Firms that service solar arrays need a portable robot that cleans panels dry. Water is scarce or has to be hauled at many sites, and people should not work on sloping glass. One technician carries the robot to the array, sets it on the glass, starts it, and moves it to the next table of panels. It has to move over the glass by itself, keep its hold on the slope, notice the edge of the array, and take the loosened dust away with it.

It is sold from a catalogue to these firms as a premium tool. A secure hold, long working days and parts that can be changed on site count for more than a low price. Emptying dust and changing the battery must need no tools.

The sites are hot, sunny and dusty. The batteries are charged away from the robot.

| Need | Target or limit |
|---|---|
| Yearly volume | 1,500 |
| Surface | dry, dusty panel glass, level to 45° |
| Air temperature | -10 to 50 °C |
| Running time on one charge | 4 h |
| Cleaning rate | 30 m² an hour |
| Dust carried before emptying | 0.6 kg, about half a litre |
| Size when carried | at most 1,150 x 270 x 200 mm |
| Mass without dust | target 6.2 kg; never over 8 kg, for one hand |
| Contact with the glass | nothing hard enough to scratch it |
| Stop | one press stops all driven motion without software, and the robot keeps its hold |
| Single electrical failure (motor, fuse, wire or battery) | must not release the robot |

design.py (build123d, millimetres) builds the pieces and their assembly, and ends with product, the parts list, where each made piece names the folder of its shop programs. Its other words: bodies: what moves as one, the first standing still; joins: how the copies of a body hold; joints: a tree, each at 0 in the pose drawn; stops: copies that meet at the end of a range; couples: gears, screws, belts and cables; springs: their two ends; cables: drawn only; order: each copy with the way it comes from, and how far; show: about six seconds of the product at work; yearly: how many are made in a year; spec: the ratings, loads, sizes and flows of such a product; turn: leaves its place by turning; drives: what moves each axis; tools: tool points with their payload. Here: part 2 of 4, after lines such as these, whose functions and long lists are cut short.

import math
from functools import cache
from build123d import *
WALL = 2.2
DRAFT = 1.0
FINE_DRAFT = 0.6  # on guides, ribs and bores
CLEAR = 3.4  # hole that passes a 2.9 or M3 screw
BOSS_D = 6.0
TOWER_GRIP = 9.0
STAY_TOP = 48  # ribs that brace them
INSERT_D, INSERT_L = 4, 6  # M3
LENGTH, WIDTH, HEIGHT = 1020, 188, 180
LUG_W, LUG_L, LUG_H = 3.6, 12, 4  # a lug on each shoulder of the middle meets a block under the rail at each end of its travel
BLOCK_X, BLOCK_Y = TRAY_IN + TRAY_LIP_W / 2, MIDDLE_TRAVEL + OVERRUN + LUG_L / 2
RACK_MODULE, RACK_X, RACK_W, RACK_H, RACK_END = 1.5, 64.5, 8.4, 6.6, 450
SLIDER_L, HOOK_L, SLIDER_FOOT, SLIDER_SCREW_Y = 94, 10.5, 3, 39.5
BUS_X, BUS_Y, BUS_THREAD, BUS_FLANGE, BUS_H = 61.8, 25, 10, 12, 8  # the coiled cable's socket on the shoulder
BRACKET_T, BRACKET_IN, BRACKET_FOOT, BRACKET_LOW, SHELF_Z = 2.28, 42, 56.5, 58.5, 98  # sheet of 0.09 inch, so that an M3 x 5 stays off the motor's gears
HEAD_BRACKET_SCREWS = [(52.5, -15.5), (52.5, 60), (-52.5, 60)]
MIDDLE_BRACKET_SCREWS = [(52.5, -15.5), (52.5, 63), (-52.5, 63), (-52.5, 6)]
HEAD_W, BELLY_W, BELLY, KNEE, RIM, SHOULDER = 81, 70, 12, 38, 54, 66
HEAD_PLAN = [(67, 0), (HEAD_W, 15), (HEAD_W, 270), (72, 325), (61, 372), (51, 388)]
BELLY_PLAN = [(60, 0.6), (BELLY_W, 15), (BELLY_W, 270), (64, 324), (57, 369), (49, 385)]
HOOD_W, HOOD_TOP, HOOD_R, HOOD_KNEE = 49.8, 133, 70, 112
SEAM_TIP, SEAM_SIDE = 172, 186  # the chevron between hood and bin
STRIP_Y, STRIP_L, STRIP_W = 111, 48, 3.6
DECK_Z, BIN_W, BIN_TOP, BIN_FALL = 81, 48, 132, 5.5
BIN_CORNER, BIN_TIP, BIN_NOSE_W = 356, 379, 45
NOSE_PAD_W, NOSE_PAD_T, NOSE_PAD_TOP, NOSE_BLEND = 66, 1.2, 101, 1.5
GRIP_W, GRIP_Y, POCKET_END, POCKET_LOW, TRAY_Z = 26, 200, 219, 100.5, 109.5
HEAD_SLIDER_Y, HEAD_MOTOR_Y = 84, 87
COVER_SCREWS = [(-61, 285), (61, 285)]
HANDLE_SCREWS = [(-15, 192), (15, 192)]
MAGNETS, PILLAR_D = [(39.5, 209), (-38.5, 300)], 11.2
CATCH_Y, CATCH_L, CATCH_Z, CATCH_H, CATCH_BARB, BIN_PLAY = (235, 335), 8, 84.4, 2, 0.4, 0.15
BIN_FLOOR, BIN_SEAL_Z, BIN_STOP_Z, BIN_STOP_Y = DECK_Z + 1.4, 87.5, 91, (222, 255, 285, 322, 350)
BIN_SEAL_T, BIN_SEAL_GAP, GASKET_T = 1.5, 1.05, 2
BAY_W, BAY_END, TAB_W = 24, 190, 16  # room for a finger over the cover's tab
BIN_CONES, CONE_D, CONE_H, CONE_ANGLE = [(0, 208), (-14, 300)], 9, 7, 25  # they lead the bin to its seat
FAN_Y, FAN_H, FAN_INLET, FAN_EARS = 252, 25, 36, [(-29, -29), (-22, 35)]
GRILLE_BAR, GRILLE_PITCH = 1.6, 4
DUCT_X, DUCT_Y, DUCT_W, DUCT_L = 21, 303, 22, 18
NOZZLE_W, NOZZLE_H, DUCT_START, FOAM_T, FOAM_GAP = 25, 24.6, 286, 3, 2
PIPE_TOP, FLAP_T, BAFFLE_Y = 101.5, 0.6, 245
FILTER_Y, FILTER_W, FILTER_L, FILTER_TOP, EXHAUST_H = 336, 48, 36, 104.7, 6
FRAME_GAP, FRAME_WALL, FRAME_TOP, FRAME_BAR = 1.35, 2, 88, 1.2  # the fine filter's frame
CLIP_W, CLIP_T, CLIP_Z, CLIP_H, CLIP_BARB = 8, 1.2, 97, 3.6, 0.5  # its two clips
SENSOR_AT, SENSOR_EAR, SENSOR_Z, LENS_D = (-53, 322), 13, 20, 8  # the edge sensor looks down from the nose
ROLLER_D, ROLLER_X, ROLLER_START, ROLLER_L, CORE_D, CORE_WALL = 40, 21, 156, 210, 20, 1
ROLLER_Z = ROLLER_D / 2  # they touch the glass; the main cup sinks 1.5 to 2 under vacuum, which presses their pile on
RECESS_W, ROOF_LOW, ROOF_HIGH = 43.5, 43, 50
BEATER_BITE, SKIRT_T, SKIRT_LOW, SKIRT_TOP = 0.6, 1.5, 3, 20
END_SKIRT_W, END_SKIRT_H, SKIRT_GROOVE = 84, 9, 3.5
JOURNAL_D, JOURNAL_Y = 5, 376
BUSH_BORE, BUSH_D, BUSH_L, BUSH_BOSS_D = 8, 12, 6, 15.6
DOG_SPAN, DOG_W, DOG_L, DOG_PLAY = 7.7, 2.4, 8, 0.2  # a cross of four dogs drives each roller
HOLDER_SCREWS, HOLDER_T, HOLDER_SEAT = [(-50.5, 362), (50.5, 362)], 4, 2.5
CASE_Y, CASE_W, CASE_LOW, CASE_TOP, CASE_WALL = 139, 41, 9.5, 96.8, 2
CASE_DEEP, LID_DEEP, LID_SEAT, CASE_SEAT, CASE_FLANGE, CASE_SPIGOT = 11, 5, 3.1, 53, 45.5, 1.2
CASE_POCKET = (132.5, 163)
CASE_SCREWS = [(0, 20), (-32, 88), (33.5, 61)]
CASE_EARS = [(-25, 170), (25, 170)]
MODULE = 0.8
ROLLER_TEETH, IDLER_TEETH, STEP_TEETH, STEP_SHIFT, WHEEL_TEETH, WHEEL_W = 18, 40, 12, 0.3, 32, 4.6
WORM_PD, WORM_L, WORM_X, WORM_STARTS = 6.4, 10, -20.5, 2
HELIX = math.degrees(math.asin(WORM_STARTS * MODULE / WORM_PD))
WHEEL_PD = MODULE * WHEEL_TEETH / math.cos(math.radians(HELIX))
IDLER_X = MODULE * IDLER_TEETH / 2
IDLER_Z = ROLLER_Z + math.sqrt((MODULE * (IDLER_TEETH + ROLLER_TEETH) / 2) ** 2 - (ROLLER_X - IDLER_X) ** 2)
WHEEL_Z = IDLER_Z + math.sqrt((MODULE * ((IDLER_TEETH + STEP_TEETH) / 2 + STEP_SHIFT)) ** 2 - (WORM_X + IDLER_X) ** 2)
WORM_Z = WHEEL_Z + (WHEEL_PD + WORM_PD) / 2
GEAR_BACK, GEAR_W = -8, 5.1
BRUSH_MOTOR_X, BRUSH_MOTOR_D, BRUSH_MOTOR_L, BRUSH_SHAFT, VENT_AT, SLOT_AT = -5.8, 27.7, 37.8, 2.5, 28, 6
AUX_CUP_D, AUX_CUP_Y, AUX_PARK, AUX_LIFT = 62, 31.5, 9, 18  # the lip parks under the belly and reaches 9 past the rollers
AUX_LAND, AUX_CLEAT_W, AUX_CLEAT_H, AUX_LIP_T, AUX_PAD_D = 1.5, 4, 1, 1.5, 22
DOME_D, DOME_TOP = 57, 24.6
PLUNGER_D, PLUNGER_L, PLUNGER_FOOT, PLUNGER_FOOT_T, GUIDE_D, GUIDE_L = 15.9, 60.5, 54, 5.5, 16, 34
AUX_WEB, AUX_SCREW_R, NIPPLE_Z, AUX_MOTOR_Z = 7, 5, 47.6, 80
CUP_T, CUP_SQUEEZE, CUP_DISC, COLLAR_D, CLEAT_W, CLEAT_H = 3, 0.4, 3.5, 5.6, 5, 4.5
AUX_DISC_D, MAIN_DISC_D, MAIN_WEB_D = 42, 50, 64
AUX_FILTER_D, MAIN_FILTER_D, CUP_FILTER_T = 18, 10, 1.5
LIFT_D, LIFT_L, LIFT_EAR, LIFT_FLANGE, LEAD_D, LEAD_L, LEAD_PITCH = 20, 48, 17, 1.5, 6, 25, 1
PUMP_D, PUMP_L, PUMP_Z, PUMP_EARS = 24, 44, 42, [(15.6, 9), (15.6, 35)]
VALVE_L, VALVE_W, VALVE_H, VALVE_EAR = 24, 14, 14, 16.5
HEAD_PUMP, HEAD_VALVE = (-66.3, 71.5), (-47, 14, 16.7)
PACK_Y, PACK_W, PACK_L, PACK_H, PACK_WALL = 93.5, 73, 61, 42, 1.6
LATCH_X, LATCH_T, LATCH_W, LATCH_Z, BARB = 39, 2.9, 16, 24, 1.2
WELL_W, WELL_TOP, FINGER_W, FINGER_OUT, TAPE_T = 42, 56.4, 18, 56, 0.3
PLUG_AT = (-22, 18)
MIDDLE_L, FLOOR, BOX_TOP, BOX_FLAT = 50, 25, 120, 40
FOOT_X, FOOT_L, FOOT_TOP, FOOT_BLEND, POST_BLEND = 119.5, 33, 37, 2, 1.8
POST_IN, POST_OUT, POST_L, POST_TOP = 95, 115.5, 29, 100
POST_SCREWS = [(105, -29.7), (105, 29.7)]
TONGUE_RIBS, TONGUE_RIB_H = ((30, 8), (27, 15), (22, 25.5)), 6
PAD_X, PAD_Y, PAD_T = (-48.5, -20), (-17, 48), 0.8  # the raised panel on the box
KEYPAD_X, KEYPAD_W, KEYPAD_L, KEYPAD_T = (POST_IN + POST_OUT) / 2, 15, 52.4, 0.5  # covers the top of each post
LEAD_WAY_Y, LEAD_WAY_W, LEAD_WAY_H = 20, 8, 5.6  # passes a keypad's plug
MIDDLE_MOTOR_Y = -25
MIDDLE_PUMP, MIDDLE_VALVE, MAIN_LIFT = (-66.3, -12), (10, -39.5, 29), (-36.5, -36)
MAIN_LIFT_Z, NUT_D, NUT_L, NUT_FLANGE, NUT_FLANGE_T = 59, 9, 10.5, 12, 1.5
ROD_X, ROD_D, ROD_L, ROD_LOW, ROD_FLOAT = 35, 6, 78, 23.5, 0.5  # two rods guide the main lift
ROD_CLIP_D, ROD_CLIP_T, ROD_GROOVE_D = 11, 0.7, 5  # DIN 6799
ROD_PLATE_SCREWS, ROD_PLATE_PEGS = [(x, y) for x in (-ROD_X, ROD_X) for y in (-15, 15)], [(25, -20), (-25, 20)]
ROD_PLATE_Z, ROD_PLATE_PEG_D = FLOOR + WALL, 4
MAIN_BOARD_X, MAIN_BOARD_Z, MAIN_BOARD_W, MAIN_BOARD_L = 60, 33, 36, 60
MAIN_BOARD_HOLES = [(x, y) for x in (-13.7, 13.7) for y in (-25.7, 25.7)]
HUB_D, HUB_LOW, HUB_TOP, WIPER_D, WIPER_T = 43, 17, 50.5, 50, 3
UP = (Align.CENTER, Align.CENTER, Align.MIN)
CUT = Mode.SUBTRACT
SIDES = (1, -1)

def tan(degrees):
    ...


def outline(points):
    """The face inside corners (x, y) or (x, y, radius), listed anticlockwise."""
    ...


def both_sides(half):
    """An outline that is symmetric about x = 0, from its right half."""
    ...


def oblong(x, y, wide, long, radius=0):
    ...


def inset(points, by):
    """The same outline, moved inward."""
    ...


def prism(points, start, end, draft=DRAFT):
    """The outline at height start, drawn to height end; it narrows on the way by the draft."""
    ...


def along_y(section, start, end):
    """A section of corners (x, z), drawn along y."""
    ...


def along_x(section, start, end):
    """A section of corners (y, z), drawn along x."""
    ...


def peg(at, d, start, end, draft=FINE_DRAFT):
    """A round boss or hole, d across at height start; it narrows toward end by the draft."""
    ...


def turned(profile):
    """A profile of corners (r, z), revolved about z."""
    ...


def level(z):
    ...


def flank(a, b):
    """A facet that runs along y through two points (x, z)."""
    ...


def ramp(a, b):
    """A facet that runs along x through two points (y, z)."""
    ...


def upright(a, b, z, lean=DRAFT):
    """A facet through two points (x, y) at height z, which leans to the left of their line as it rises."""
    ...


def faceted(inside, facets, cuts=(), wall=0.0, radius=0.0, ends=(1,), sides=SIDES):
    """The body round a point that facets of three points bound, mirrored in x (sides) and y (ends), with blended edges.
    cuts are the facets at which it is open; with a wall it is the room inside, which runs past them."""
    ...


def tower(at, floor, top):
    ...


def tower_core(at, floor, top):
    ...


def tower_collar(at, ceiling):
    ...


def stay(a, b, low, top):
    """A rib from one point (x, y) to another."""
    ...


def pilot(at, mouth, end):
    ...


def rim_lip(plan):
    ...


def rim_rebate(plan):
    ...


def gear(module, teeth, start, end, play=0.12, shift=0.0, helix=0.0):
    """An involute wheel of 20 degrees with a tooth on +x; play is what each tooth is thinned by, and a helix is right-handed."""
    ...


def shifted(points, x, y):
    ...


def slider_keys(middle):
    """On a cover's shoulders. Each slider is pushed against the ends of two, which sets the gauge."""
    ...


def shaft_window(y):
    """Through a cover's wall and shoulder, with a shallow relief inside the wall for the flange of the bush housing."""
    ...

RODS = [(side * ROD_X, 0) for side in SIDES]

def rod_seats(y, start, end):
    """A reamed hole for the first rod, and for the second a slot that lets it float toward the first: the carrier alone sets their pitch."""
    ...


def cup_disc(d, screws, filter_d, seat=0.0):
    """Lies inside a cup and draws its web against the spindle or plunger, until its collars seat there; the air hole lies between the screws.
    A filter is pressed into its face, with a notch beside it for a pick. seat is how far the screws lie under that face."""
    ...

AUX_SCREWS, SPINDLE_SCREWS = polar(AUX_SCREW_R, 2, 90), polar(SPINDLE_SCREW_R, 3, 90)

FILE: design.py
def make_head_cup():
    """Two of these keep the robot from tipping in a step, so its cleats stand under the rim of the plunger's foot, and a short lip starts from them.
    Only the pad round the screws is squeezed."""
    lip, body, top = AUX_CUP_D / 2, PLUNGER_FOOT / 2, AUX_WEB + CUP_T
    ring_r, root, back = body - 1, AUX_LAND + AUX_CLEAT_H, top - CUP_SQUEEZE
    cleats = [(ring_r - AUX_CLEAT_W, AUX_WEB), (ring_r - AUX_CLEAT_W + 0.2, AUX_LAND), (ring_r - 0.1, AUX_LAND), (ring_r, root)]
    skirt = [(body - 0.3, root), (lip - 1.2, 0), (lip, 0), (lip - 0.1, 0.6), (body, root + AUX_LIP_T, 1)]
    with BuildPart() as rubber:
        add(turned([(0, AUX_WEB), *cleats, *skirt, (body - 0.2, back), (0, back)]))
        add(peg((0, 0), AUX_PAD_D, back, top, 0))
        add([Rot(0, 0, turn) * prism(oblong(0, 0, 2 * ring_r, 1.6), root, 0, -DRAFT) for turn in (0, 60, 120)], mode=CUT)
        add([peg(at, COLLAR_D, AUX_WEB, top, 0) for at in AUX_SCREWS] + [peg((0, 0), 2.4, AUX_WEB, top, 0)], mode=CUT)
    return rubber.part


def make_head_cup_disc():
    return cup_disc(AUX_DISC_D, AUX_SCREWS, AUX_FILTER_D, CUP_FILTER_T)


PLUNGER_Z = AUX_PARK + AUX_WEB + CUP_T - CUP_SQUEEZE  # its underside, with the cup raised
PLUNGER_THREAD, PORT_Z, PORT_THREAD, AIR_D = 25.7, NIPPLE_Z - PLUNGER_Z, 6.8, 3


def plunger_profile():
    r, foot = PLUNGER_D / 2, PLUNGER_FOOT / 2
    return [(foot, 0), (foot, PLUNGER_FOOT_T), (r, PLUNGER_FOOT_T), (r, PLUNGER_L - 0.8), (r - 0.8, PLUNGER_L)]


def make_plunger():
    side = -PLUNGER_D / 2
    with BuildPart() as plunger:
        add(turned([(0, 0), *plunger_profile(), (0, PLUNGER_L)]))
        add(peg((0, 0), LEAD_D, PLUNGER_L, PLUNGER_L - PLUNGER_THREAD, 0), mode=CUT)  # M6: the nut of the lift
        add(peg((0, 0), LEAD_D - LEAD_PITCH, PLUNGER_L, PLUNGER_L - PLUNGER_THREAD - 1.5, 0), mode=CUT)
        add(peg((0, 0), AIR_D, 0, PORT_Z + 0.5, 0), mode=CUT)
        add([Plane.YZ * peg((0, PORT_Z), d, side, end, 0) for d, end in ((3, side + PORT_THREAD), (2.5, 0))], mode=CUT)  # M3 for the hose nipple
        add([peg(at, 3, 0, 9, 0) for at in AUX_SCREWS] + [peg(at, 2.5, 9, 11, 0) for at in AUX_SCREWS], mode=CUT)  # M3
    return plunger.part


# Cleaning head

def crown(top, radius, half, low):
    """The section of hood and bin: upright sides under an arc."""
    edge = top - radius + math.sqrt(radius**2 - half**2)
    with BuildSketch() as section:
        with BuildLine():
            Polyline((-half, edge), (-half - (edge - low) * tan(FINE_DRAFT), low), (half + (edge - low) * tan(FINE_DRAFT), low), (half, edge))
            ThreePointArc((half, edge), (0, top), (-half, edge))
        make_face()
        fillet(section.vertices().group_by(Axis.Y)[-1], radius - HOOD_R + 14)
    return section.face()


def roller_recess(wall=0.0):
    start, end = CASE_POCKET[1] - 5, HEAD_PLAN[-1][1] + 10
    roof = [(start, 0), (end, 0), (end, ROOF_LOW + wall), (JOURNAL_Y - 4, ROOF_LOW + wall),
            (FAN_Y + 66, ROOF_HIGH + wall), (FAN_Y - 44, ROOF_HIGH + wall), (start, ROOF_LOW + wall)]
    return prism(oblong(0, (start + end) / 2, 2 * (RECESS_W + wall), end - start, 2 + wall), BELLY - 1, ROOF_HIGH + 5) & along_x(roof, -HEAD_W, HEAD_W)


def case_pocket(wall=0.0):
    return prism(inset(oblong(0, sum(CASE_POCKET) / 2, 2 * RECESS_W, CASE_POCKET[1] - CASE_POCKET[0], 2), -wall), BELLY - 1, CASE_SEAT)


def battery_well(wall=0.0):
    return prism(inset(oblong(0, PACK_Y, 2 * WELL_W + 1, PACK_L + 1.6, 2), -wall), BELLY - 1, WELL_TOP + wall, FINE_DRAFT)


def finger_pockets(wall=0.0):
    """One beside each latch of the battery, whose barb catches on its roof."""
    plan = lambda side: inset(oblong(side * (WELL_W - 2 + FINGER_OUT) / 2, PACK_Y, FINGER_OUT - WELL_W + 2, FINGER_W, 2), -wall)
    return [prism(plan(side), BELLY - 1, LATCH_Z - WALL + wall) for side in SIDES]


def latch_windows():
    return [prism(oblong(side * (WELL_W + 2.5), PACK_Y, 6, LATCH_W + 1), LATCH_Z, WELL_TOP + 3, -DRAFT) for side in SIDES]


def beaters():
    """A blade over each roller flicks the dust out of its pile, into the channel between the two that leads to the fan."""
    start, end = CASE_POCKET[1] + 1, ROLLER_START + ROLLER_L
    blade = lambda side: prism(oblong(side * ROLLER_X, (start + end) / 2, 1.2, end - start), ROLLER_D - BEATER_BITE, ROOF_HIGH + 1, -DRAFT)
    return [blade(side) & roller_recess(WALL / 2) for side in SIDES]


def fan_inlet():
    """Slots, which keep chips and droppings out of the impeller."""
    roof, bars = ROOF_HIGH + WALL, int(FAN_INLET / GRILLE_PITCH) // 2
    grille = [prism(oblong((k + 0.5) * GRILLE_PITCH, FAN_Y, GRILLE_BAR, FAN_INLET), ROOF_HIGH, roof) for k in range(-bars, bars)]
    return peg((0, FAN_Y), FAN_INLET, ROOF_HIGH, roof, 0) - grille


def cup_dome(wall=0.0):
    r, top = DOME_D / 2 + wall, DOME_TOP + wall
    return Pos(0, AUX_CUP_Y) * turned([(0, BELLY - 1), (r, BELLY - 1), (r - 0.3, top, 1 + wall), (0, top)])


def slider_screws(middle):
    return [(side * RACK_X, middle + end * SLIDER_SCREW_Y) for side in SIDES for end in SIDES]


def pump_screws(at):
    return shifted(PUMP_EARS, *at)


HEAD_LIFT_SCREWS = [(0, AUX_CUP_Y + end * LIFT_EAR) for end in SIDES]
HEAD_VALVE_SCREWS = [(HEAD_VALVE[0] + end * VALVE_EAR, HEAD_VALVE[1]) for end in SIDES]
SENSOR_SCREWS = shifted([(0, end * SENSOR_EAR) for end in SIDES], *SENSOR_AT)
FAN_SCREWS, FAN_EAR_Z = shifted(FAN_EARS, 0, FAN_Y), ROOF_HIGH + WALL + 9
PUMP_FOOT = PUMP_Z - 8


def head_towers():
    """(place, underside of the floor there, top) of each tall boss."""
    tall = [(at, BELLY, SHOULDER - WALL) for at in slider_screws(HEAD_SLIDER_Y) + COVER_SCREWS]
    tall += [(at, BELLY, BRACKET_LOW) for at in shifted(HEAD_BRACKET_SCREWS, 0, HEAD_MOTOR_Y)]
    return tall + [(at, DOME_TOP, AUX_MOTOR_Z) for at in HEAD_LIFT_SCREWS] + [(at, BELLY, PUMP_FOOT) for at in pump_screws(HEAD_PUMP)]


def head_stays():
    """They lead the rack's pull from the drive bracket's bosses into the floor and the walls of battery well and gear pocket."""
    bosses = shifted(HEAD_BRACKET_SCREWS, 0, HEAD_MOTOR_Y)
    runs = [bosses[:2]] + [((x, y), (math.copysign(RECESS_W + 0.3, x), y)) for x, y in bosses]
    return [stay(*ends, BELLY + 1, STAY_TOP) for ends in runs]


@cache
def chassis_hull(wall=0.0):
    top, low = both_sides(HEAD_PLAN), both_sides(BELLY_PLAN)
    runs = list(zip(top, top[1:], low, low[1:]))[:len(HEAD_PLAN)]
    walls = [upright(a, b, RIM, -DRAFT) for a, b, _, _ in runs] + [ramp((0, RIM), (RIM * tan(DRAFT), 0))]
    chines = [((*a, KNEE), (*b, KNEE), (*c, BELLY)) for a, b, c, _ in runs]
    return faceted((0, 200, 30), walls + chines + [level(BELLY)], [level(RIM)], wall, 0)


def make_chassis(reamed=True):
    floor, dome = BELLY + WALL, DOME_TOP
    cup_at, roof, top = (0, AUX_CUP_Y), ROOF_HIGH + WALL, dome + GUIDE_L
    with BuildPart() as chassis:
        add(chassis_hull())
        add(chassis_hull(WALL), mode=CUT)
        add(rim_lip(both_sides(HEAD_PLAN)))
        add([part & chassis_hull(WALL / 2) for part in (roller_recess(WALL), case_pocket(WALL), cup_dome(WALL), *finger_pockets(WALL))])
        add(battery_well(WALL) & prism(oblong(0, PACK_Y, 100, 100), BELLY + 1, HEIGHT, 0))
        add([tower(*t) for t in head_towers()])
        add(head_stays())
        add(peg(cup_at, GUIDE_D + 6, dome, top))  # the column that guides the plunger
        add([peg(at, BOSS_D, CASE_SEAT, ROOF_LOW, -FINE_DRAFT) for at in CASE_EARS] + [peg(at, BOSS_D, FAN_EAR_Z, ROOF_HIGH, -FINE_DRAFT) for at in FAN_SCREWS])
        add([peg(at, BOSS_D, HEAD_VALVE[2] + 5, BELLY + 1, -FINE_DRAFT) for at in HEAD_VALVE_SCREWS])
        add([peg(at, BOSS_D, SENSOR_Z, BELLY + 1, -FINE_DRAFT) for at in SENSOR_SCREWS])
        add([peg(at, 2 * INSERT_D, BELLY + INSERT_L + 3, BELLY + 1, -FINE_DRAFT) for at in HOLDER_SCREWS])
        add([peg((PLUG_AT[0] + side * 12, PACK_Y + PLUG_AT[1]), BOSS_D, WELL_TOP + 9, WELL_TOP, -FINE_DRAFT) for side in SIDES])
        add([roller_recess(), case_pocket(), battery_well(), cup_dome(), *finger_pockets()], mode=CUT)
        add(beaters())
        add([tower_core(*t) for t in head_towers()], mode=CUT)
        add([pilot(at, top, top - TOWER_GRIP) for at, _, top in head_towers()], mode=CUT)
        add([pilot(at, CASE_SEAT, CASE_SEAT - 7.5) for at in CASE_EARS] + [pilot(at, FAN_EAR_Z, roof - 0.5) for at in FAN_SCREWS], mode=CUT)
        add([pilot(at, HEAD_VALVE[2] + 5, floor - 0.7) for at in HEAD_VALVE_SCREWS] + [pilot(at, SENSOR_Z, BELLY + 1) for at in SENSOR_SCREWS], mode=CUT)
        add([peg(at, INSERT_D, BELLY, BELLY + INSERT_L + 1, 0) for at in HOLDER_SCREWS] + [peg(SENSOR_AT, LENS_D, BELLY, floor, 0)], mode=CUT)
        add([pilot((PLUG_AT[0] + side * 12, PACK_Y + PLUG_AT[1]), WELL_TOP + 9, WELL_TOP + 1) for side in SIDES], mode=CUT)
        add(peg(cup_at, GUIDE_D, dome, top, 0) if reamed else peg(cup_at, GUIDE_D - 1.2, dome, top, -0.5), mode=CUT)
        add(prism(oblong(-GUIDE_D / 2, AUX_CUP_Y, 10, 5.3), dome + WALL, top + 1, -0.5), mode=CUT)  # the nipple runs here and keeps the plunger from turning
        add(latch_windows(), mode=CUT)
        add(prism(oblong(PLUG_AT[0], PACK_Y + PLUG_AT[1], 15, 7), WELL_TOP, WELL_TOP + WALL, 0), mode=CUT)
        add(fan_inlet(), mode=CUT)
    return chassis.part


def chevron(gap):
    """The seam between hood and bin, moved outward by gap, as corners that run from +x to -x."""
    far = SEAM_TIP + (SEAM_SIDE - SEAM_TIP) * 60 / BIN_W
    return [(60, far + gap), (0, SEAM_TIP + gap, 40), (-60, far + gap)]


def exhaust_groove(wall=0.0):
    return prism(inset(oblong(0, FILTER_Y + 30, FILTER_W, FILTER_L + 60, 3), -wall), DECK_Z + 1, DECK_Z - EXHAUST_H - wall)

@cache
def cover_hull(wall=0.0):
    top = both_sides(HEAD_PLAN)
    runs = list(zip(top, top[1:]))[:len(HEAD_PLAN)]
    walls = [upright(a, b, RIM) for a, b in runs] + [ramp((0, RIM), (1, RIM + 1 / tan(DRAFT)))]
    bevels = [upright(a, b, RIM + 4, 36) for a, b in runs]
    front = [walls[-1], ramp((1, HOOD_KNEE), (6, HOOD_TOP))]
    nose = [(BIN_W, 100), (BIN_W, SEAM_SIDE), (BIN_NOSE_W, BIN_CORNER, 12), (0, BIN_TIP + 2, 20)]
    with BuildPart() as hood:
        extrude(Plane.XZ * crown(HOOD_TOP - wall, HOOD_R - wall, HOOD_W - 0.5 - wall, RIM + 6), amount=-200)
        add(faceted((0, 100, 100), front, [], wall), mode=Mode.INTERSECT)
        add(prism(inset([(-60, 260)] + chevron(0)[::-1] + [(60, 260)], -wall), DECK_Z - 30, HOOD_TOP + 1, -FINE_DRAFT), mode=CUT)
    with BuildPart() as hull:
        add(faceted((0, 200, 60), walls + bevels + [level(SHOULDER)], [level(RIM)], wall))
        add([hood.part, prism(inset(both_sides(nose), wall), DECK_Z - wall, RIM + 6, -DRAFT)])
        add(exhaust_groove(wall), mode=CUT)
        add([peg(at, 8 + 2 * wall, DECK_Z, DECK_Z - 3 - wall, 0 if not wall else DRAFT) for at in MAGNETS], mode=CUT)
    return hull.part


def spigot(play=0.0):
    """The cone at the foot of the bin's pipe, which sits in the deck."""
    return prism(oblong(DUCT_X, DUCT_Y, DUCT_W + 3.2 + 2 * play, DUCT_L + 3.2 + 2 * play, 2), DECK_Z - WALL, DECK_Z, -CONE_ANGLE)


def bin_cones(grow, start):
    return [peg(at, CONE_D + 2 * (grow - (start - DECK_Z) * tan(CONE_ANGLE)), start, DECK_Z + CONE_H + grow, CONE_ANGLE) for at in BIN_CONES]


def duct_plan(wall=0.0):
    """The duct from the fan up to the bin is open toward the fan, whose nozzle it takes between its cheeks."""
    half, start, end = NOZZLE_W / 2 + FOAM_GAP + wall, DUCT_START - 2 * (wall <= 0), DUCT_Y + DUCT_L / 2 + 2.5 + wall
    return [(DUCT_X + half, start), (DUCT_X + half, end, 2 + wall), (DUCT_X - half, end, 2 + wall), (DUCT_X - half, start)]


def make_head_cover():
    ceiling, foot = SHOULDER - WALL, ROOF_HIGH + WALL + FOAM_GAP
    with BuildPart() as cover:
        add(cover_hull())
        add([cover_hull(WALL), rim_rebate(both_sides(HEAD_PLAN))], mode=CUT)
        screws = slider_screws(HEAD_SLIDER_Y) + COVER_SCREWS
        add([tower_collar(at, ceiling) for at in screws])  # collars that find the chassis
        add(prism(duct_plan(2.2), DECK_Z - 1, foot, FINE_DRAFT) - prism(duct_plan(), DECK_Z - WALL, foot, -FINE_DRAFT))
        add(slider_keys(HEAD_SLIDER_Y) + bin_cones(0, DECK_Z))
        add([spigot(0.3), shaft_window(HEAD_MOTOR_Y)], mode=CUT)
        add([peg(at, CONE_D - 3, DECK_Z - WALL, DECK_Z + CONE_H - 3, CONE_ANGLE - 5) for at in BIN_CONES], mode=CUT)
        add([peg(at, CLEAR, ceiling, SHOULDER, 0) for at in screws] + [peg((BUS_X, HEAD_SLIDER_Y + BUS_Y), BUS_THREAD + 0.2, ceiling, SHOULDER, 0)], mode=CUT)
        add(prism(oblong(0, STRIP_Y, STRIP_W, STRIP_L, 1.7), HOOD_TOP - 2.8, HOOD_TOP, 0), mode=CUT)
    return cover.part


def make_light_strip():
    flange = HOOD_TOP - WALL - 0.15
    with BuildPart() as strip:
        add(prism(oblong(0, STRIP_Y, STRIP_W - 0.1, STRIP_L - 0.1, 1.65), flange, HOOD_TOP, 0))
        add(prism(oblong(0, STRIP_Y, STRIP_W + 5, STRIP_L + 5, 2), flange, flange - 1.5))
        add(prism(oblong(0, STRIP_Y + 12, 2.4, STRIP_L / 2), flange - 1.5, flange - 16, FINE_DRAFT))  # reaches down to the lamps
    return strip.part


def bin_plan():
    side = SEAM_SIDE + 2
    return both_sides([(0, SEAM_TIP + 2.2, 38), (BIN_W, side, 5), (BIN_NOSE_W, BIN_CORNER, 12), (0, BIN_TIP + 2, 20)])


def bin_roof(wall=0.0):
    """All that lies under the bin's top, which falls toward the tip."""
    fall = Pos(0, SEAM_TIP, BIN_TOP) * Rot(-BIN_FALL, 0, 0) * Pos(0, 0, -BIN_TOP)
    vault = Solid.extrude(Plane.XZ.offset(20) * crown(BIN_TOP - wall, HOOD_R - wall, BIN_W + 1 - wall, 60), (0, 260, 0))
    return fall * vault & faceted((0, 300, 90), [ramp((BIN_CORNER - 8, 115.2), (BIN_TIP, 104.5))], [], wall)


def grip_plan():
    return both_sides([(GRIP_W, SEAM_TIP - 10), (GRIP_W, GRIP_Y), (GRIP_W - 3, POCKET_END, 7)])


@cache
def bin_body(wall=0.0):
    with BuildPart() as body:
        add(prism(inset(bin_plan(), wall), DECK_Z - bool(wall), BIN_TOP + 2))
        add(bin_roof(wall), mode=Mode.INTERSECT)
        if not wall:
            fillet([edge for edge in body.edges() if edge.center().Y > BIN_CORNER - 10 and edge.bounding_box().min.Z > DECK_Z + 1], NOSE_BLEND)
        add(prism(inset(grip_plan(), -wall), POCKET_LOW - wall, BIN_TOP + 2, -DRAFT), mode=CUT)
    return body.part


def bin_side(y):
    """x of the inside of the bin's right-hand wall, at its rim."""
    return BIN_W - WALL + (BIN_NOSE_W - BIN_W) * (y - SEAM_SIDE - 2) / (BIN_CORNER - SEAM_SIDE - 2)


def catch_windows(side):
    return [prism(oblong(side * bin_side(y), y, 12, CATCH_L + 1.4), CATCH_Z, CATCH_Z + CATCH_H, 0) for y in CATCH_Y]


def pillars(grow=0.0):
    """The plan of the two that stand on the bin's walls and carry its magnets."""
    r = PILLAR_D / 2 + grow
    return [oblong(x + math.copysign(10, x), y, 2 * r + 20, 2 * r, r - 0.5) for x, y in MAGNETS]


def finger_bay(grow=0.0):
    """The plan of its wall, in the bin's inner end."""
    return inset(oblong(0, BAY_END - 15, BAY_W, 30, 6), -grow)


def bay_room():
    return prism(finger_bay(-1.8), DECK_Z, POCKET_LOW - WALL, FINE_DRAFT)


def baffles():
    """They lead the air from the pipe to the bin's inner end, where it turns back and drops the grit."""
    x, y = DUCT_X - DUCT_W / 2 - 4, DUCT_Y + DUCT_L / 2 + 3
    return [prism(oblong(x, (BAFFLE_Y + y) / 2, 1.1, y - BAFFLE_Y), PIPE_TOP, BIN_TOP, -FINE_DRAFT),
            prism(oblong((x + BIN_W) / 2, y, BIN_W - x + 1, 1.1), FILTER_TOP + 1, BIN_TOP, -FINE_DRAFT)]


def nose_pad():
    """A raised band round the bin's nose, which takes the knocks when it is emptied."""
    return prism(inset(bin_plan(), -NOSE_PAD_T), DECK_Z, NOSE_PAD_TOP) & prism(oblong(0, BIN_TIP, NOSE_PAD_W, 2 * (BIN_TIP - BIN_CORNER)), DECK_Z, NOSE_PAD_TOP)


def make_bin():
    with BuildPart() as shell:
        add([bin_body(), nose_pad()])
        add(bin_body(WALL), mode=CUT)
        add([prism(plan, DECK_Z, BIN_TOP, -FINE_DRAFT) & bin_body(WALL / 2) for plan in pillars() + [finger_bay()]])
        stops = [prism(oblong(side * bin_side(y), y, 5.2, 1.1), BIN_STOP_Z, BIN_TOP, -0.5) for side in SIDES for y in BIN_STOP_Y]  # the cover seats on them
        add([rib & bin_body(WALL / 2) for rib in stops + baffles()])
        add([peg(at, 8, DECK_Z, DECK_Z + 3, 0) for at in MAGNETS] + [prism(plan, DECK_Z, BIN_TOP, FINE_DRAFT) & bin_body(WALL) for plan in pillars(-2.2)], mode=CUT)
        add([bay_room(), prism(oblong(0, BAY_END - 2, TAB_W + 1, 6), DECK_Z, BIN_FLOOR + 2.3)], mode=CUT)
        add([peg(at, CLEAR, POCKET_LOW - WALL, POCKET_LOW, 0) for at in HANDLE_SCREWS], mode=CUT)
        add(catch_windows(1) + catch_windows(-1), mode=CUT)
    return shell.part


@cache
def bin_handle_body():
    with BuildPart() as body:
        add(prism(inset(bin_plan(), 0.2), POCKET_LOW, BIN_TOP + 2))
        add(prism(inset(grip_plan(), 0.4), POCKET_LOW, BIN_TOP + 2, FINE_DRAFT), mode=Mode.INTERSECT)
        add(bin_roof(), mode=Mode.INTERSECT)
    return body.part


def finger_tunnel():
    """The room under the grip, open toward the hood, and under its lip."""
    reach = lambda y, rise: (along_x([(SEAM_TIP - 20, 0), (y, 0), (y, HEIGHT), (SEAM_TIP - 20, HEIGHT)], -BIN_W, BIN_W) & bin_roof(rise))
    sides = prism(both_sides([(GRIP_W - 2.3, SEAM_TIP - 20), (GRIP_W - 3, GRIP_Y)]), POCKET_LOW, HEIGHT, 0)
    floor = faceted((0, 0, HEIGHT), [ramp((SEAM_TIP - 20, TRAY_Z), (GRIP_Y, TRAY_Z + 1))])
    return (reach(GRIP_Y - 2.4, 2.4) + reach(GRIP_Y, 5.5)) & sides & floor


def tray(wall=0.0):
    """The open pocket before the grip; with a wall, all that lies over the underside of its floor."""
    floor = [ramp((SEAM_TIP - 20, TRAY_Z), (GRIP_Y, TRAY_Z + 1)), ramp((GRIP_Y + 3, TRAY_Z + 1), (POCKET_END - 3, 121))]
    room = faceted((0, GRIP_Y, HEIGHT), floor, [], -wall)
    plan = both_sides([(GRIP_W - 3, GRIP_Y), (GRIP_W - 5.6, POCKET_END - 2.6, 4.5)])
    return room if wall else room & prism(plan, POCKET_LOW, HEIGHT, -0.5)


def make_bin_handle():
    with BuildPart() as handle:
        add(bin_handle_body())
        add([finger_tunnel(), tray()], mode=CUT)
        skirt = prism(inset(bin_plan(), 2.2), POCKET_LOW, BIN_TOP) & prism(inset(grip_plan(), 2.4), POCKET_LOW, BIN_TOP, DRAFT)
        add(skirt - tray(1.8) - [peg(at, BOSS_D, POCKET_LOW, BIN_TOP, -FINE_DRAFT) for at in HANDLE_SCREWS], mode=CUT)
        add([pilot(at, POCKET_LOW, TRAY_Z - 0.6) for at in HANDLE_SCREWS], mode=CUT)
    return handle.part


def cover_barb(side, y):
    """Leads in at a low angle, and lets go at 45 degrees when a finger presses the cover's tab down."""
    wall = bin_side(y) - (CATCH_Z - DECK_Z + 1) * tan(DRAFT)
    root, tip, low = wall - 1, wall + CATCH_BARB, CATCH_Z + CATCH_BARB - 0.7
    section = [(root, low), (tip - 0.7, low), (tip, low + 0.7), (tip - 0.7, CATCH_Z + CATCH_H + 0.6), (root, CATCH_Z + CATCH_H + 0.6)]
    return along_y([(side * x, z) for x, z in section[::side]], y - CATCH_L / 2, y + CATCH_L / 2)


def bin_opening(play, start, end):
    """What fits into the bin from below with this play all round."""
    return prism(inset(bin_plan(), WALL + play), start, end) - [prism(plan, start, end, -DRAFT) for plan in pillars(play) + [finger_bay(play)]]


def bin_cover_body():
    floor = BIN_FLOOR + 2
    with BuildPart() as body:
        add([bin_opening(BIN_PLAY, BIN_FLOOR, BIN_SEAL_Z), bin_opening(BIN_SEAL_GAP + 0.1, BIN_SEAL_Z, BIN_STOP_Z)])
        add(bin_opening(BIN_SEAL_GAP + 1.5, BIN_STOP_Z, floor), mode=CUT)
        add(prism(oblong(0, BAY_END - 6, TAB_W, 14, 2), BIN_FLOOR, floor))  # the tab
        add(prism(oblong(0, FILTER_Y, FILTER_W + 4, FILTER_L + 4, 5), BIN_FLOOR + 1, FILTER_TOP))
        add(prism(oblong(DUCT_X, DUCT_Y, DUCT_W + 4, DUCT_L + 4, 2), BIN_FLOOR + 1, PIPE_TOP, FINE_DRAFT))
        add(bin_cones(2, BIN_FLOOR + 1) + [cover_barb(side, y) for side in SIDES for y in CATCH_Y])
    return body.part


def clip_window(side, reach=4):
    """Through the filter's tower, for a clip of the filter's frame."""
    return prism(oblong(side * (FILTER_W + reach - 1) / 2, FILTER_Y, reach + 1, CLIP_W + 0.6), CLIP_Z - 0.1, CLIP_Z + CLIP_H + 0.2, 0)


def make_bin_cover():
    collar = 3.2 + 2 * WALL * tan(CONE_ANGLE)
    with BuildPart() as cover:  # closes the bin from below, with the fan's pipe and the filter's tower
        add(bin_cover_body())
        add([spigot(), prism(oblong(DUCT_X, DUCT_Y, DUCT_W + collar, DUCT_L + collar, 2 + WALL * tan(CONE_ANGLE)), DECK_Z, BIN_FLOOR, 0)])
        add(prism(oblong(DUCT_X, DUCT_Y, DUCT_W + 0.2, DUCT_L + 0.2, 1), DECK_Z - WALL, PIPE_TOP, FINE_DRAFT), mode=CUT)
        add([prism(oblong(0, FILTER_Y, FILTER_W, FILTER_L, 3), BIN_FLOOR, FILTER_TOP - 2), *bin_cones(0.3, BIN_FLOOR)], mode=CUT)
        add([prism(oblong(k * 9.3, FILTER_Y, 7.8, FILTER_L - 3, 1.5), FILTER_TOP - 2, FILTER_TOP, 0) for k in range(-2, 3)], mode=CUT)
        add([clip_window(side) for side in SIDES], mode=CUT)
    return cover.part


FRAME_PLAN = inset(oblong(0, FILTER_Y, FILTER_W, FILTER_L, 3), FRAME_GAP)


def filter_clip(side):
    """Leads in at 30 degrees, and lets go at 45 when the fin is pulled; the fan presses on the filter with under 1 N."""
    wall = lambda z: FILTER_W / 2 - (z - BIN_FLOOR) * tan(DRAFT)
    out, tip, top = lambda z: wall(z) - FRAME_GAP, wall(CLIP_Z) + CLIP_BARB, CLIP_Z + CLIP_H
    section = [(out(FRAME_TOP) - CLIP_T, FRAME_TOP), (out(FRAME_TOP), FRAME_TOP), (out(CLIP_Z), CLIP_Z - FRAME_GAP), (tip, CLIP_Z + CLIP_BARB),
               (tip - 0.02, CLIP_Z + CLIP_BARB + 0.4), (out(top) + 0.3, top), (out(FRAME_TOP) - CLIP_T + 0.2, top)]
    arm = along_y([(side * x, z) for x, z in section[::side]], FILTER_Y - CLIP_W, FILTER_Y + CLIP_W)
    return arm & prism(oblong(0, FILTER_Y, 2 * FILTER_W, CLIP_W), FRAME_TOP, top, FINE_DRAFT)


def make_filter_frame():
    """Carries the pleats and their seal up into the tower, until its bar meets the cover's floor and its clips catch."""
    with BuildPart() as frame:
        add(prism(FRAME_PLAN, BIN_FLOOR, FRAME_TOP))
        add(prism(inset(FRAME_PLAN, FRAME_WALL), BIN_FLOOR, FRAME_TOP, -FINE_DRAFT), mode=CUT)
        add([filter_clip(side) for side in SIDES])
        add(prism(oblong(0, FILTER_Y, 5, FILTER_L + 4, 1), BIN_FLOOR, BIN_FLOOR - FRAME_BAR))
        add(prism(oblong(0, FILTER_Y, 1.6, FILTER_L / 2), BIN_FLOOR - FRAME_BAR, DECK_Z - EXHAUST_H + 0.4))  # the deck backs this fin
    return frame.part


# Brush gear case. Its x is the head's, its y points up, and its z toward the battery.

CASE_OUTLINE = both_sides([(31, CASE_LOW, 8), (CASE_W, 32, 12), (CASE_W, CASE_TOP, 4)])
PINS = [(-IDLER_X, IDLER_Z), (IDLER_X, IDLER_Z), (WORM_X, WHEEL_Z)]
ROLLER_AXES = [(side * ROLLER_X, ROLLER_Z) for side in (-1, 1)]
BUSH_END, BUSH_LIP = GEAR_BACK - BUSH_L - 0.3, 0.8


def motor_bed(wall=0.0):
    """The round bed of the brush motor, and a narrower one for its bosses and the worm; their ends lean toward the parting."""
    beds = []
    for d, start, end in ((BRUSH_MOTOR_D + 0.1, BRUSH_MOTOR_X - 0.3, BRUSH_MOTOR_X + BRUSH_MOTOR_L + 0.3),
                          (11, WORM_X - WORM_L / 2 - 2, BRUSH_MOTOR_X + BRUSH_MOTOR_L + 3)):
        bounds = oblong((start + end) / 2, WORM_Z, end - start + 2 * wall, 40)
        beds.append(Plane.YZ * peg((WORM_Z, 0), d + 2 * wall, -CASE_W, CASE_W, 0) & (prism(bounds, 0, 20, FINE_DRAFT) + prism(bounds, 0, -20, FINE_DRAFT)))
    return beds[0] + beds[1]


@cache
def case_half(deep, wall=0.0):
    way = math.copysign(1, deep)
    with BuildPart() as half:
        add(prism(inset(CASE_OUTLINE, wall), 0, deep - way * wall))
        add(motor_bed(CASE_WALL - wall) & prism(oblong(0, 50, 100, 120), 0, way * 20, 0))
    return half.part


def motor_window(way):
    """Bares the brush motor's can and both its vents to the air inside the head."""
    return prism(oblong(BRUSH_MOTOR_X + VENT_AT - 5.5, WORM_Z, 21, 18, 3), 0, way * 20, -DRAFT)


def case_flange(reach):
    """Lies on the rim of the pocket, and shuts the brush recess off from the inside of the head."""
    return prism(oblong(0, CASE_SEAT + 1.2, 2 * CASE_FLANGE, 2.4), 0, reach, 0.5)


def make_gear_case():
    back = CASE_WALL - CASE_DEEP
    with BuildPart() as case:
        add([case_half(-CASE_DEEP), case_flange(CASE_Y - CASE_EARS[0][1] - 5)])
        add(case_half(-CASE_DEEP, CASE_WALL), mode=CUT)
        add([peg(at, BUSH_BOSS_D, GEAR_BACK - 0.3, BUSH_END - BUSH_LIP, FINE_DRAFT) for at in ROLLER_AXES])
        add([peg(at, 6.4, GEAR_BACK - 0.2, -CASE_DEEP - 3, FINE_DRAFT) for at in PINS])
        add([peg(at, BOSS_D, CASE_SPIGOT, back - 1, -FINE_DRAFT) for at in CASE_SCREWS])  # their ends locate the lid
        add(prism(oblong(BRUSH_MOTOR_X + SLOT_AT, WORM_Z, 4, 2.4), -BRUSH_MOTOR_D / 2 - 1, 1.5 - BRUSH_MOTOR_D / 2))  # the key enters a slot in the motor's can
        for x, y in CASE_EARS:
            slot = [(x + CLEAR / 2, y - CLEAR / 2, 1.6), (x + CLEAR / 2 + 0.2, y + 6), (x - CLEAR / 2 - 0.2, y + 6), (x - CLEAR / 2, y - CLEAR / 2, 1.6)]
            add(Plane.XZ.offset(-CASE_SEAT + 1) * Solid.extrude(outline([(p[0], CASE_Y - p[1], *p[2:]) for p in slot[::-1]]), (0, 0, -5)), mode=CUT)
        lip, tight = BUSH_BORE / 2 + 0.75, BUSH_D / 2 - 0.04
        seat = [(0, BUSH_END - BUSH_LIP), (lip, BUSH_END - BUSH_LIP), (lip, BUSH_END), (tight, BUSH_END), (tight, BUSH_END + 2.9), (BUSH_D / 2, GEAR_BACK), (0, GEAR_BACK)]
        add([Pos(*at) * turned(seat) for at in ROLLER_AXES] + [motor_window(-1)], mode=CUT)  # a lip keeps each bush
        add([peg(at, 2.98, GEAR_BACK, -CASE_DEEP - 1.5, 0) for at in PINS] + [pilot(at, CASE_SPIGOT, back + 1) for at in CASE_SCREWS], mode=CUT)
    return case.part


def make_gear_case_lid():
    inner = LID_DEEP - CASE_WALL
    seats = [GEAR_BACK + GEAR_W + 0.2] * 2 + [WHEEL_W / 2 + 0.2]
    with BuildPart() as lid:
        add([case_half(LID_DEEP), case_flange(CASE_Y - CASE_POCKET[0] + 3)])
        add(case_half(LID_DEEP, CASE_WALL), mode=CUT)
        add([peg(at, 6.4, z, inner + 1, -FINE_DRAFT) for at, z in zip(PINS, seats)])
        add([peg(at, 7.6, 0, inner + 1, -FINE_DRAFT) for at in ROLLER_AXES] + [peg(at, BOSS_D + 2.8, 0, inner + 1, -FINE_DRAFT) for at in CASE_SCREWS])
        add([peg(at, 3.06, inner + 1, GEAR_BACK, -FINE_DRAFT) for at in PINS] + [peg(at, 4.25, 0, inner + 1) for at in ROLLER_AXES], mode=CUT)
        add([peg(at, 4.1, z, z + 0.6, 45) for at, z in zip(PINS, seats)] + [peg(at, 5.2, 0, 0.6, 45) for at in ROLLER_AXES], mode=CUT)  # lead-ins
        for at in CASE_SCREWS:
            add([peg(at, BOSS_D + 0.6, 0, CASE_SPIGOT, 12), peg(at, CLEAR, 0, LID_DEEP, 0), peg(at, 6, LID_SEAT, LID_DEEP + 1, -DRAFT)], mode=CUT)
        add([motor_window(1), peg((CASE_W - 4.9, WORM_Z + 10), 3, inner, LID_DEEP, 0)], mode=CUT)  # the hole passes the motor's leads
    return lid.part


def make_idler_gear():
    with BuildPart() as wheel:
        add(gear(MODULE, IDLER_TEETH, GEAR_BACK, GEAR_BACK + GEAR_W))
        top = GEAR_BACK + GEAR_W
        add(turned([(3.6, top), (3.8, top - 3), (IDLER_X - 3.6, top - 3), (IDLER_X - 3.4, top)]), mode=CUT)
        add(peg((0, 0), 3.2, GEAR_BACK, top, 0), mode=CUT)
    return wheel.part


def make_worm_wheel(hobbed=True):
    half, rim = WHEEL_W / 2, WHEEL_PD / 2 - 3.4
    with BuildPart() as wheel:
        add(gear(MODULE, WHEEL_TEETH, -half, half, helix=HELIX) if hobbed else peg((0, 0), WHEEL_PD + 2 * MODULE, -half, half, 0.5))
        add(gear(MODULE, STEP_TEETH, GEAR_BACK, -half, shift=STEP_SHIFT))
        add(turned([(3.4, half), (3.6, 0), (rim - 0.2, 0), (rim, half)]), mode=CUT)
        add(peg((0, 0), 3.2, GEAR_BACK, half, 0), mode=CUT)
    return wheel.part


def dogs(start, end, play=0.0):
    """A cross with round ends, drawn from its root at height start."""
    arms = [prism(oblong(0, 0, *sizes), start, end, 0.5) for sizes in ((DOG_W + play, 2 * DOG_SPAN), (2 * DOG_SPAN, DOG_W + play))]
    return (arms[0] + arms[1]) & peg((0, 0), DOG_SPAN + play, start, end, 0.5)


def make_roller_gear():
    top, root = GEAR_BACK + GEAR_W, BUSH_END - 0.7
    tip = root - DOG_L
    with BuildPart() as wheel:
        add(gear(MODULE, ROLLER_TEETH, GEAR_BACK, top))
        add([peg((0, 0), 6, top, -0.3), peg((0, 0), 4, -0.3, LID_DEEP - 1.5, 0)])
        add(peg((0, 0), BUSH_BORE - 0.12, GEAR_BACK, root, 0.5))
        add(dogs(root, tip) & turned([(0, tip), (DOG_W / 2, tip), (DOG_SPAN / 2 + 0.5, tip + 2.4), (DOG_SPAN / 2 + 0.5, root), (0, root)]))  # pointed, to find the socket
        add(peg((0, 0), 2, LID_DEEP, BUSH_END + 1, 0.5), mode=CUT)
    return wheel.part


WORM_PITCH = math.pi * WHEEL_PD / WHEEL_TEETH
WORM_LEAD, WORM_TIP, WORM_ROOT, WORM_BORE = WORM_STARTS * WORM_PITCH, WORM_PD / 2 + MODULE, WORM_PD / 2 - 1.25 * MODULE, BRUSH_SHAFT - 0.02


def worm_gap(r):
    """Half the width of a groove."""
    return WORM_PITCH / 4 + 0.03 + (r - WORM_PD / 2) * tan(20)


def make_worm():
    section = Plane.XZ * outline([(r, side * worm_gap(r)) for r, side in ((WORM_ROOT, -1), (WORM_TIP + 0.1, -1), (WORM_TIP + 0.1, 1), (WORM_ROOT, 1))])
    groove = Solid.sweep(section, Wire([Edge.make_helix(WORM_LEAD, WORM_LEAD, WORM_ROOT)]), is_frenet=True)
    with BuildPart() as worm:
        Cylinder(WORM_TIP, WORM_L)
        for step in range(-4, 3):
            add(Pos(0, 0, step * WORM_PITCH) * groove, mode=CUT)
        Hole(WORM_BORE / 2)
    return worm.part


# Rollers; their axis is z, from the driven end

def make_roller_core():
    with BuildPart() as core:
        Cylinder(CORE_D / 2, ROLLER_L, align=UP)
        Cylinder(CORE_D / 2 - CORE_WALL, ROLLER_L, align=UP, mode=CUT)
    return core.part


def roller_plug():
    """Its flange lies under z = 0; the skirt is glued into the core."""
    r = CORE_D / 2
    return turned([(0, -1.6), (r - 0.03, -1.6), (r, 0), (r - CORE_WALL - 0.03, 0), (r - CORE_WALL - 0.12, 9), (r - 2.6, 9), (r - 2.8, 0.4), (0, 0.4)])


def make_drive_plug():
    """Its socket is blind, and a collar over the boss of the gear case keeps the grit from it."""
    collar = BUSH_BOSS_D + 0.8
    with BuildPart() as plug:
        add([roller_plug(), peg((0, 0), DOG_SPAN + 4, 0, 9)])
        add(peg((0, 0), CORE_D - 0.06, -1.6, -3.8, DRAFT) - peg((0, 0), collar, -1.6, -3.8, -DRAFT))
        add([dogs(-1.6, DOG_L - 1, DOG_PLAY), peg((0, 0), DOG_SPAN + 1.4, -1.6, -0.4, 70)], mode=CUT)
    return plug.part


def make_idle_plug():
    long = JOURNAL_Y + 1.5 - ROLLER_START - ROLLER_L
    with BuildPart() as plug:
        add([roller_plug(), peg((0, 0), 7.6, -1.6, 4.2 - long, DRAFT), peg((0, 0), JOURNAL_D, 4.2 - long, -long, 0.5)])
        add(peg((0, 0), 3.6, 0.4, 6 - long, DRAFT), mode=CUT)
    return plug.part


HOLDER_WALL_Y = JOURNAL_Y - 0.3
HOLDER_ARM = [(45, JOURNAL_Y - 3, 2), (46.5, 322, 3), (62, 308, 2)]
HOLDER_LOOP = [(74, 386, 30), (68, 417, 17), (36, 417, 14), (24, 387, 4)]


def holder_bores():
    return [Plane.XZ * peg((side * ROLLER_X, ROLLER_Z), JOURNAL_D + 0.25, 3 - JOURNAL_Y, -3 - JOURNAL_Y, 0) for side in SIDES]


def make_roller_holder():
    low, eye = BELLY - HOLDER_T, [(61, 390, 2), (59, 409, 5), (44, 409, 4), (40, 396, 2)]
    left = [(-48, 387, 4), (-56, 369), (-58, 352, 3), (-45.5, 352, 3), (-45, JOURNAL_Y - 3, 2)]
    with BuildPart() as holder:  # closes the brush recess; with its two screws out of their inserts, it is drawn off the rollers by the loop
        add(prism(HOLDER_ARM + HOLDER_LOOP + left, low, BELLY))
        add(prism(oblong(0, HOLDER_WALL_Y, 2 * RECESS_W - 0.6, 3, 1), BELLY, ROOF_LOW - 0.4))
        add(holder_bores(), mode=CUT)
        add([prism(eye, low, BELLY, 0)] + [peg(at, CLEAR, low, BELLY, 0) for at in HOLDER_SCREWS], mode=CUT)
        add([peg(at, 6, low, BELLY - HOLDER_SEAT, 0) for at in HOLDER_SCREWS], mode=CUT)
        add(prism(oblong(0, HOLDER_WALL_Y, END_SKIRT_W + 0.4, SKIRT_T - 0.15), low, low + SKIRT_GROOVE, FINE_DRAFT), mode=CUT)  # grips the end skirt
    return holder.part


# Battery; its underside lies flush with the head's belly

PACK_OUTLINE, PACK_TOP = oblong(0, 0, PACK_W, PACK_L, 4), BELLY + PACK_H


def make_battery_shell():
    with BuildPart() as shell:
        add(prism(PACK_OUTLINE, PACK_TOP, BELLY, FINE_DRAFT))
        add(prism(inset(PACK_OUTLINE, PACK_WALL), PACK_TOP, BELLY + PACK_WALL, FINE_DRAFT), mode=CUT)
    return shell.part


def latch_section():
    """The arm ends flush with the belly, so that only a finger in the pocket beside it can press it."""
    top, out, sill = PACK_TOP + 2, LATCH_X + LATCH_T, LATCH_Z + 0.1
    tip, root = WELL_W + 0.4 + BARB, PACK_W / 2 + 0.3
    return [(LATCH_X + 0.3, BELLY), (WELL_W - 0.1, BELLY), (WELL_W + 0.15, sill), (tip, sill), (tip, sill + 0.6), (out + 0.1, LATCH_Z + 8), (out - 0.2, top),
            (0, top), (0, PACK_TOP), (root, PACK_TOP), (root + 0.1, PACK_TOP - 1), (LATCH_X - 0.2, PACK_TOP - 1, 1)]


def make_battery_lid():
    with BuildPart() as lid:
        add(prism(PACK_OUTLINE, PACK_TOP, PACK_TOP + 2))
        add(prism(inset(PACK_OUTLINE, PACK_WALL + 0.1), PACK_TOP, PACK_TOP - 1.5, 3) - prism(inset(PACK_OUTLINE, PACK_WALL + 1.3), PACK_TOP, PACK_TOP - 1.5, -3))
        latch = along_y(latch_section(), -LATCH_W, LATCH_W) & prism(oblong(0, 0, 200, LATCH_W), PACK_TOP + 2, 0, FINE_DRAFT)
        add([latch, latch.rotate(Axis.Z, 180)])
        add(prism(oblong(*PLUG_AT, 13, 5), PACK_TOP - 2, PACK_TOP + 2, 0), mode=CUT)
    return lid.part


# Middle module

MIDDLE_PLAN = oblong(0, 0, 2 * HEAD_W, 2 * MIDDLE_L, 6)
MAIN_LIFT_SCREWS = [(MAIN_LIFT[0] + side * LIFT_EAR, MAIN_LIFT[1]) for side in SIDES]
MIDDLE_VALVE_SCREWS = [(MIDDLE_VALVE[0] + end * VALVE_EAR, MIDDLE_VALVE[1]) for end in SIDES]
BOSS_LOW = FLOOR - TONGUE_RIB_H


def both_posts(points):
    return points + [(-x, -y) for x, y in points]


def middle_towers():
    tall = [(at, FLOOR, SHOULDER - WALL) for at in slider_screws(0)]
    tall += [(at, FLOOR, BRACKET_LOW) for at in shifted(MIDDLE_BRACKET_SCREWS, 0, MIDDLE_MOTOR_Y)]
    return tall + [(at, FLOOR, MAIN_LIFT_Z) for at in MAIN_LIFT_SCREWS]

def base_body():
    with BuildPart() as body:
        add(prism(inset(MIDDLE_PLAN, -0.5), FLOOR, RIM))
        add(prism(oblong(0, 0, 2 * FOOT_X, 2 * FOOT_L, 6), FLOOR, FLOOR + WALL))  # tongues under the side posts
        add([peg(at, ROD_D + 5, FLOOR, ROD_LOW - 2.3) for at in RODS] + [peg(at, BOSS_D, FLOOR, BOSS_LOW + 0.2) for at in ROD_PLATE_SCREWS])
        for x, y in TONGUE_RIBS:  # they start at x and carry a knock on a post
            rib = both_sides([(x, FLOOR + 0.5), (58, FLOOR - TONGUE_RIB_H), (HEAD_W + 8, FLOOR - TONGUE_RIB_H), (FOOT_X - 3, FLOOR - 1), (FOOT_X - 2, FLOOR + 1)])
            add([along_y(rib, -FOOT_L, FOOT_L) & prism(oblong(0, end * y, 2 * FOOT_X, 1.8), FLOOR + 1, 0, FINE_DRAFT) for end in SIDES])
    return body.part


def lead_way(start, end, low):
    """For the lead of the right-hand keypad, from its post into the base."""
    top, half = FLOOR + WALL + 1 + LEAD_WAY_H, LEAD_WAY_W / 2
    return along_x(shifted(both_sides([(half + 0.2, low), (half, top, 0.8)]), LEAD_WAY_Y, 0), start, end)


def make_middle_base():
    floor, end = FLOOR + WALL, MIDDLE_L - 1
    low = [(at, PUMP_FOOT) for at in pump_screws(MIDDLE_PUMP)] + [(at, MIDDLE_VALVE[2] + 5) for at in MIDDLE_VALVE_SCREWS]
    low += [(at, MAIN_BOARD_Z) for at in shifted(MAIN_BOARD_HOLES, MAIN_BOARD_X, 0)]
    braced = MAIN_LIFT_SCREWS + shifted(MIDDLE_BRACKET_SCREWS[:3], 0, MIDDLE_MOTOR_Y)
    stays = [((x, y), (x, math.copysign(end, y))) for x, y in braced] + [(MAIN_LIFT_SCREWS[1], (1 - HEAD_W, MAIN_LIFT[1]))]
    with BuildPart() as base:
        add(base_body())
        add(prism(inset(MIDDLE_PLAN, WALL), RIM, floor, FINE_DRAFT), mode=CUT)
        add([rim_lip(MIDDLE_PLAN)] + [tower(*t) for t in middle_towers()])
        add([stay(*ends, FLOOR + 1, STAY_TOP) for ends in stays])  # they lead the lift's force and the rods' into the walls
        add([tower_core(*t) for t in middle_towers()], mode=CUT)
        add([peg(at, BOSS_D, top, FLOOR + 1, -FINE_DRAFT) for at, top in low] + [peg(at, ROD_PLATE_PEG_D, floor, floor + 3) for at in ROD_PLATE_PEGS])
        add([peg((0, 0), HUB_D + 1, FLOOR, floor, 0)] + [peg(at, CLEAR, FLOOR, floor, 0) for at in both_posts(POST_SCREWS)], mode=CUT)
        add([pilot(at, top, top - TOWER_GRIP) for at, _, top in middle_towers()] + [pilot(at, top, FLOOR + 1) for at, top in low], mode=CUT)
        add([pilot(at, floor, BOSS_LOW + 1.4) for at in ROD_PLATE_SCREWS], mode=CUT)
        for d, end in ((ROD_CLIP_D, floor - ROD_CLIP_T - 0.1), (ROD_D, ROD_LOW - 0.5)):  # the rods and their clips lie loose in the floor
            add([peg(at, d + 2 * ROD_FLOAT + 0.2, floor, end) for at in RODS], mode=CUT)
        add([lead_way(HEAD_W - 4, HEAD_W + 2, floor + 1).rotate(Axis.Z, turn) for turn in (0, 180)], mode=CUT)
    return base.part


def rod_plate_blank():
    x, y = ROD_X + 6, WIPER_D / 2 + 6
    with BuildSketch() as blank:
        add(outline(both_sides([(20, -y, 6), (x, -19, 4), (x, 19, 4), (20, y, 6)])))
        Circle(WIPER_D / 2 + 0.5, mode=CUT)
        for places, d in ((ROD_PLATE_SCREWS, CLEAR), (ROD_PLATE_PEGS, ROD_PLATE_PEG_D + 0.2)):
            with Locations(*places):
                Circle(d / 2, mode=CUT)
    return blank.face()


def make_rod_plate():
    """Seats the lower ends of the rods, holds their clips down, and spreads the robot's overturning moment over the base."""
    with BuildPart() as plate:
        extrude(rod_plate_blank(), amount=BRACKET_T)
        add(rod_seats(0, 0, BRACKET_T), mode=CUT)
    return plate.part


def middle_box(wall=0.0):
    end = ramp((MIDDLE_L, RIM), (MIDDLE_L - 1, RIM + 1 / tan(DRAFT)))
    facets = [end, flank((HOOD_W, SHOULDER), (HOOD_W - 0.5, HOOD_KNEE + 1)), flank((HOOD_W - 0.5, HOOD_KNEE + 1), (BOX_FLAT + 2, BOX_TOP)), level(BOX_TOP)]
    return faceted((0, 0, 90), facets, [level(RIM + 6)], wall, 3.5, SIDES)


@cache
def middle_cover_body(wall=0.0):
    with BuildPart() as body:
        add(prism(inset(MIDDLE_PLAN, wall), RIM - bool(wall), SHOULDER - wall))
        add(faceted((0, 0, 60), [flank((HEAD_W, RIM + 4), (HEAD_W - 5.8, SHOULDER))], [], wall), mode=Mode.INTERSECT)
        add(middle_box(wall))
    return body.part


def make_middle_cover():
    ceiling = SHOULDER - WALL
    pad = oblong(sum(PAD_X) / 2, sum(PAD_Y) / 2, PAD_X[1] - PAD_X[0], PAD_Y[1] - PAD_Y[0], 1)
    with BuildPart() as cover:
        add([middle_cover_body(), middle_box(-PAD_T) & prism(pad, HOOD_KNEE, BOX_TOP + 2)])
        add([middle_cover_body(WALL), rim_rebate(MIDDLE_PLAN)], mode=CUT)
        add([tower_collar(at, ceiling) for at in slider_screws(0)])  # collars that find the base
        add(slider_keys(0))
        add([prism(oblong(side * (BLOCK_X - 0.4), 0, LUG_W, LUG_L), SHOULDER, SHOULDER + LUG_H, FINE_DRAFT) for side in SIDES])
        add([peg(at, CLEAR, ceiling, SHOULDER, 0) for at in slider_screws(0)], mode=CUT)
        add([peg(at, BUS_THREAD + 0.2, ceiling, SHOULDER, 0) for at in both_posts([(BUS_X, BUS_Y)])], mode=CUT)
        add(shaft_window(MIDDLE_MOTOR_Y), mode=CUT)
    return cover.part


@cache
def post_body(wall=0.0):
    low = FLOOR + WALL
    with BuildPart() as body:
        foot = oblong((HEAD_W + 0.5 + FOOT_X) / 2, 0, FOOT_X - HEAD_W - 0.5, 2 * FOOT_L)
        add(prism(inset([(*p[:2], 6 if p[0] > POST_IN else 0) for p in foot], wall), low - bool(wall), FOOT_TOP - wall))
        if not wall:
            fillet(body.faces().sort_by(Axis.Z)[-1].edges().sort_by(Axis.X)[1:], FOOT_BLEND)
        add(prism(inset(oblong(KEYPAD_X, 0, POST_OUT - POST_IN, 2 * POST_L, 7), wall), low + 2, POST_TOP - wall))
        if not wall:
            fillet(body.faces().sort_by(Axis.Z)[-1].edges(), 1.5)
            fillet(body.faces().filter_by(Plane.XY).sort_by(Axis.Z)[1].inner_wires()[0].edges(), POST_BLEND)
    return body.part


def make_side_post():
    low = FLOOR + WALL
    with BuildPart() as post:
        add(post_body())
        add(post_body(WALL), mode=CUT)
        add([peg(at, BOSS_D, low, FOOT_TOP - 1, -FINE_DRAFT) & post_body(WALL / 2) for at in POST_SCREWS])
        add([pilot(at, low, FOOT_TOP - 1.6) for at in POST_SCREWS], mode=CUT)
        add([lead_way(HEAD_W, HEAD_W + 4, low), prism(oblong(KEYPAD_X, LEAD_WAY_Y, LEAD_WAY_W, LEAD_WAY_H, 0.8), POST_TOP - WALL, POST_TOP, 0)], mode=CUT)
    return post.part


def make_lens():
    with BuildPart() as lens:
        add(turned([(0, 0), (LENS_D / 2 - 0.08, 0), (LENS_D / 2 - 0.03, WALL), (LENS_D / 2 + 2, WALL),
                    (LENS_D / 2 + 1.95, WALL + 1.2), (LENS_D / 2 - 1.5, WALL + 1.2), (LENS_D / 2 - 1.6, 1.6), (0, 1.6)]))
    return lens.part
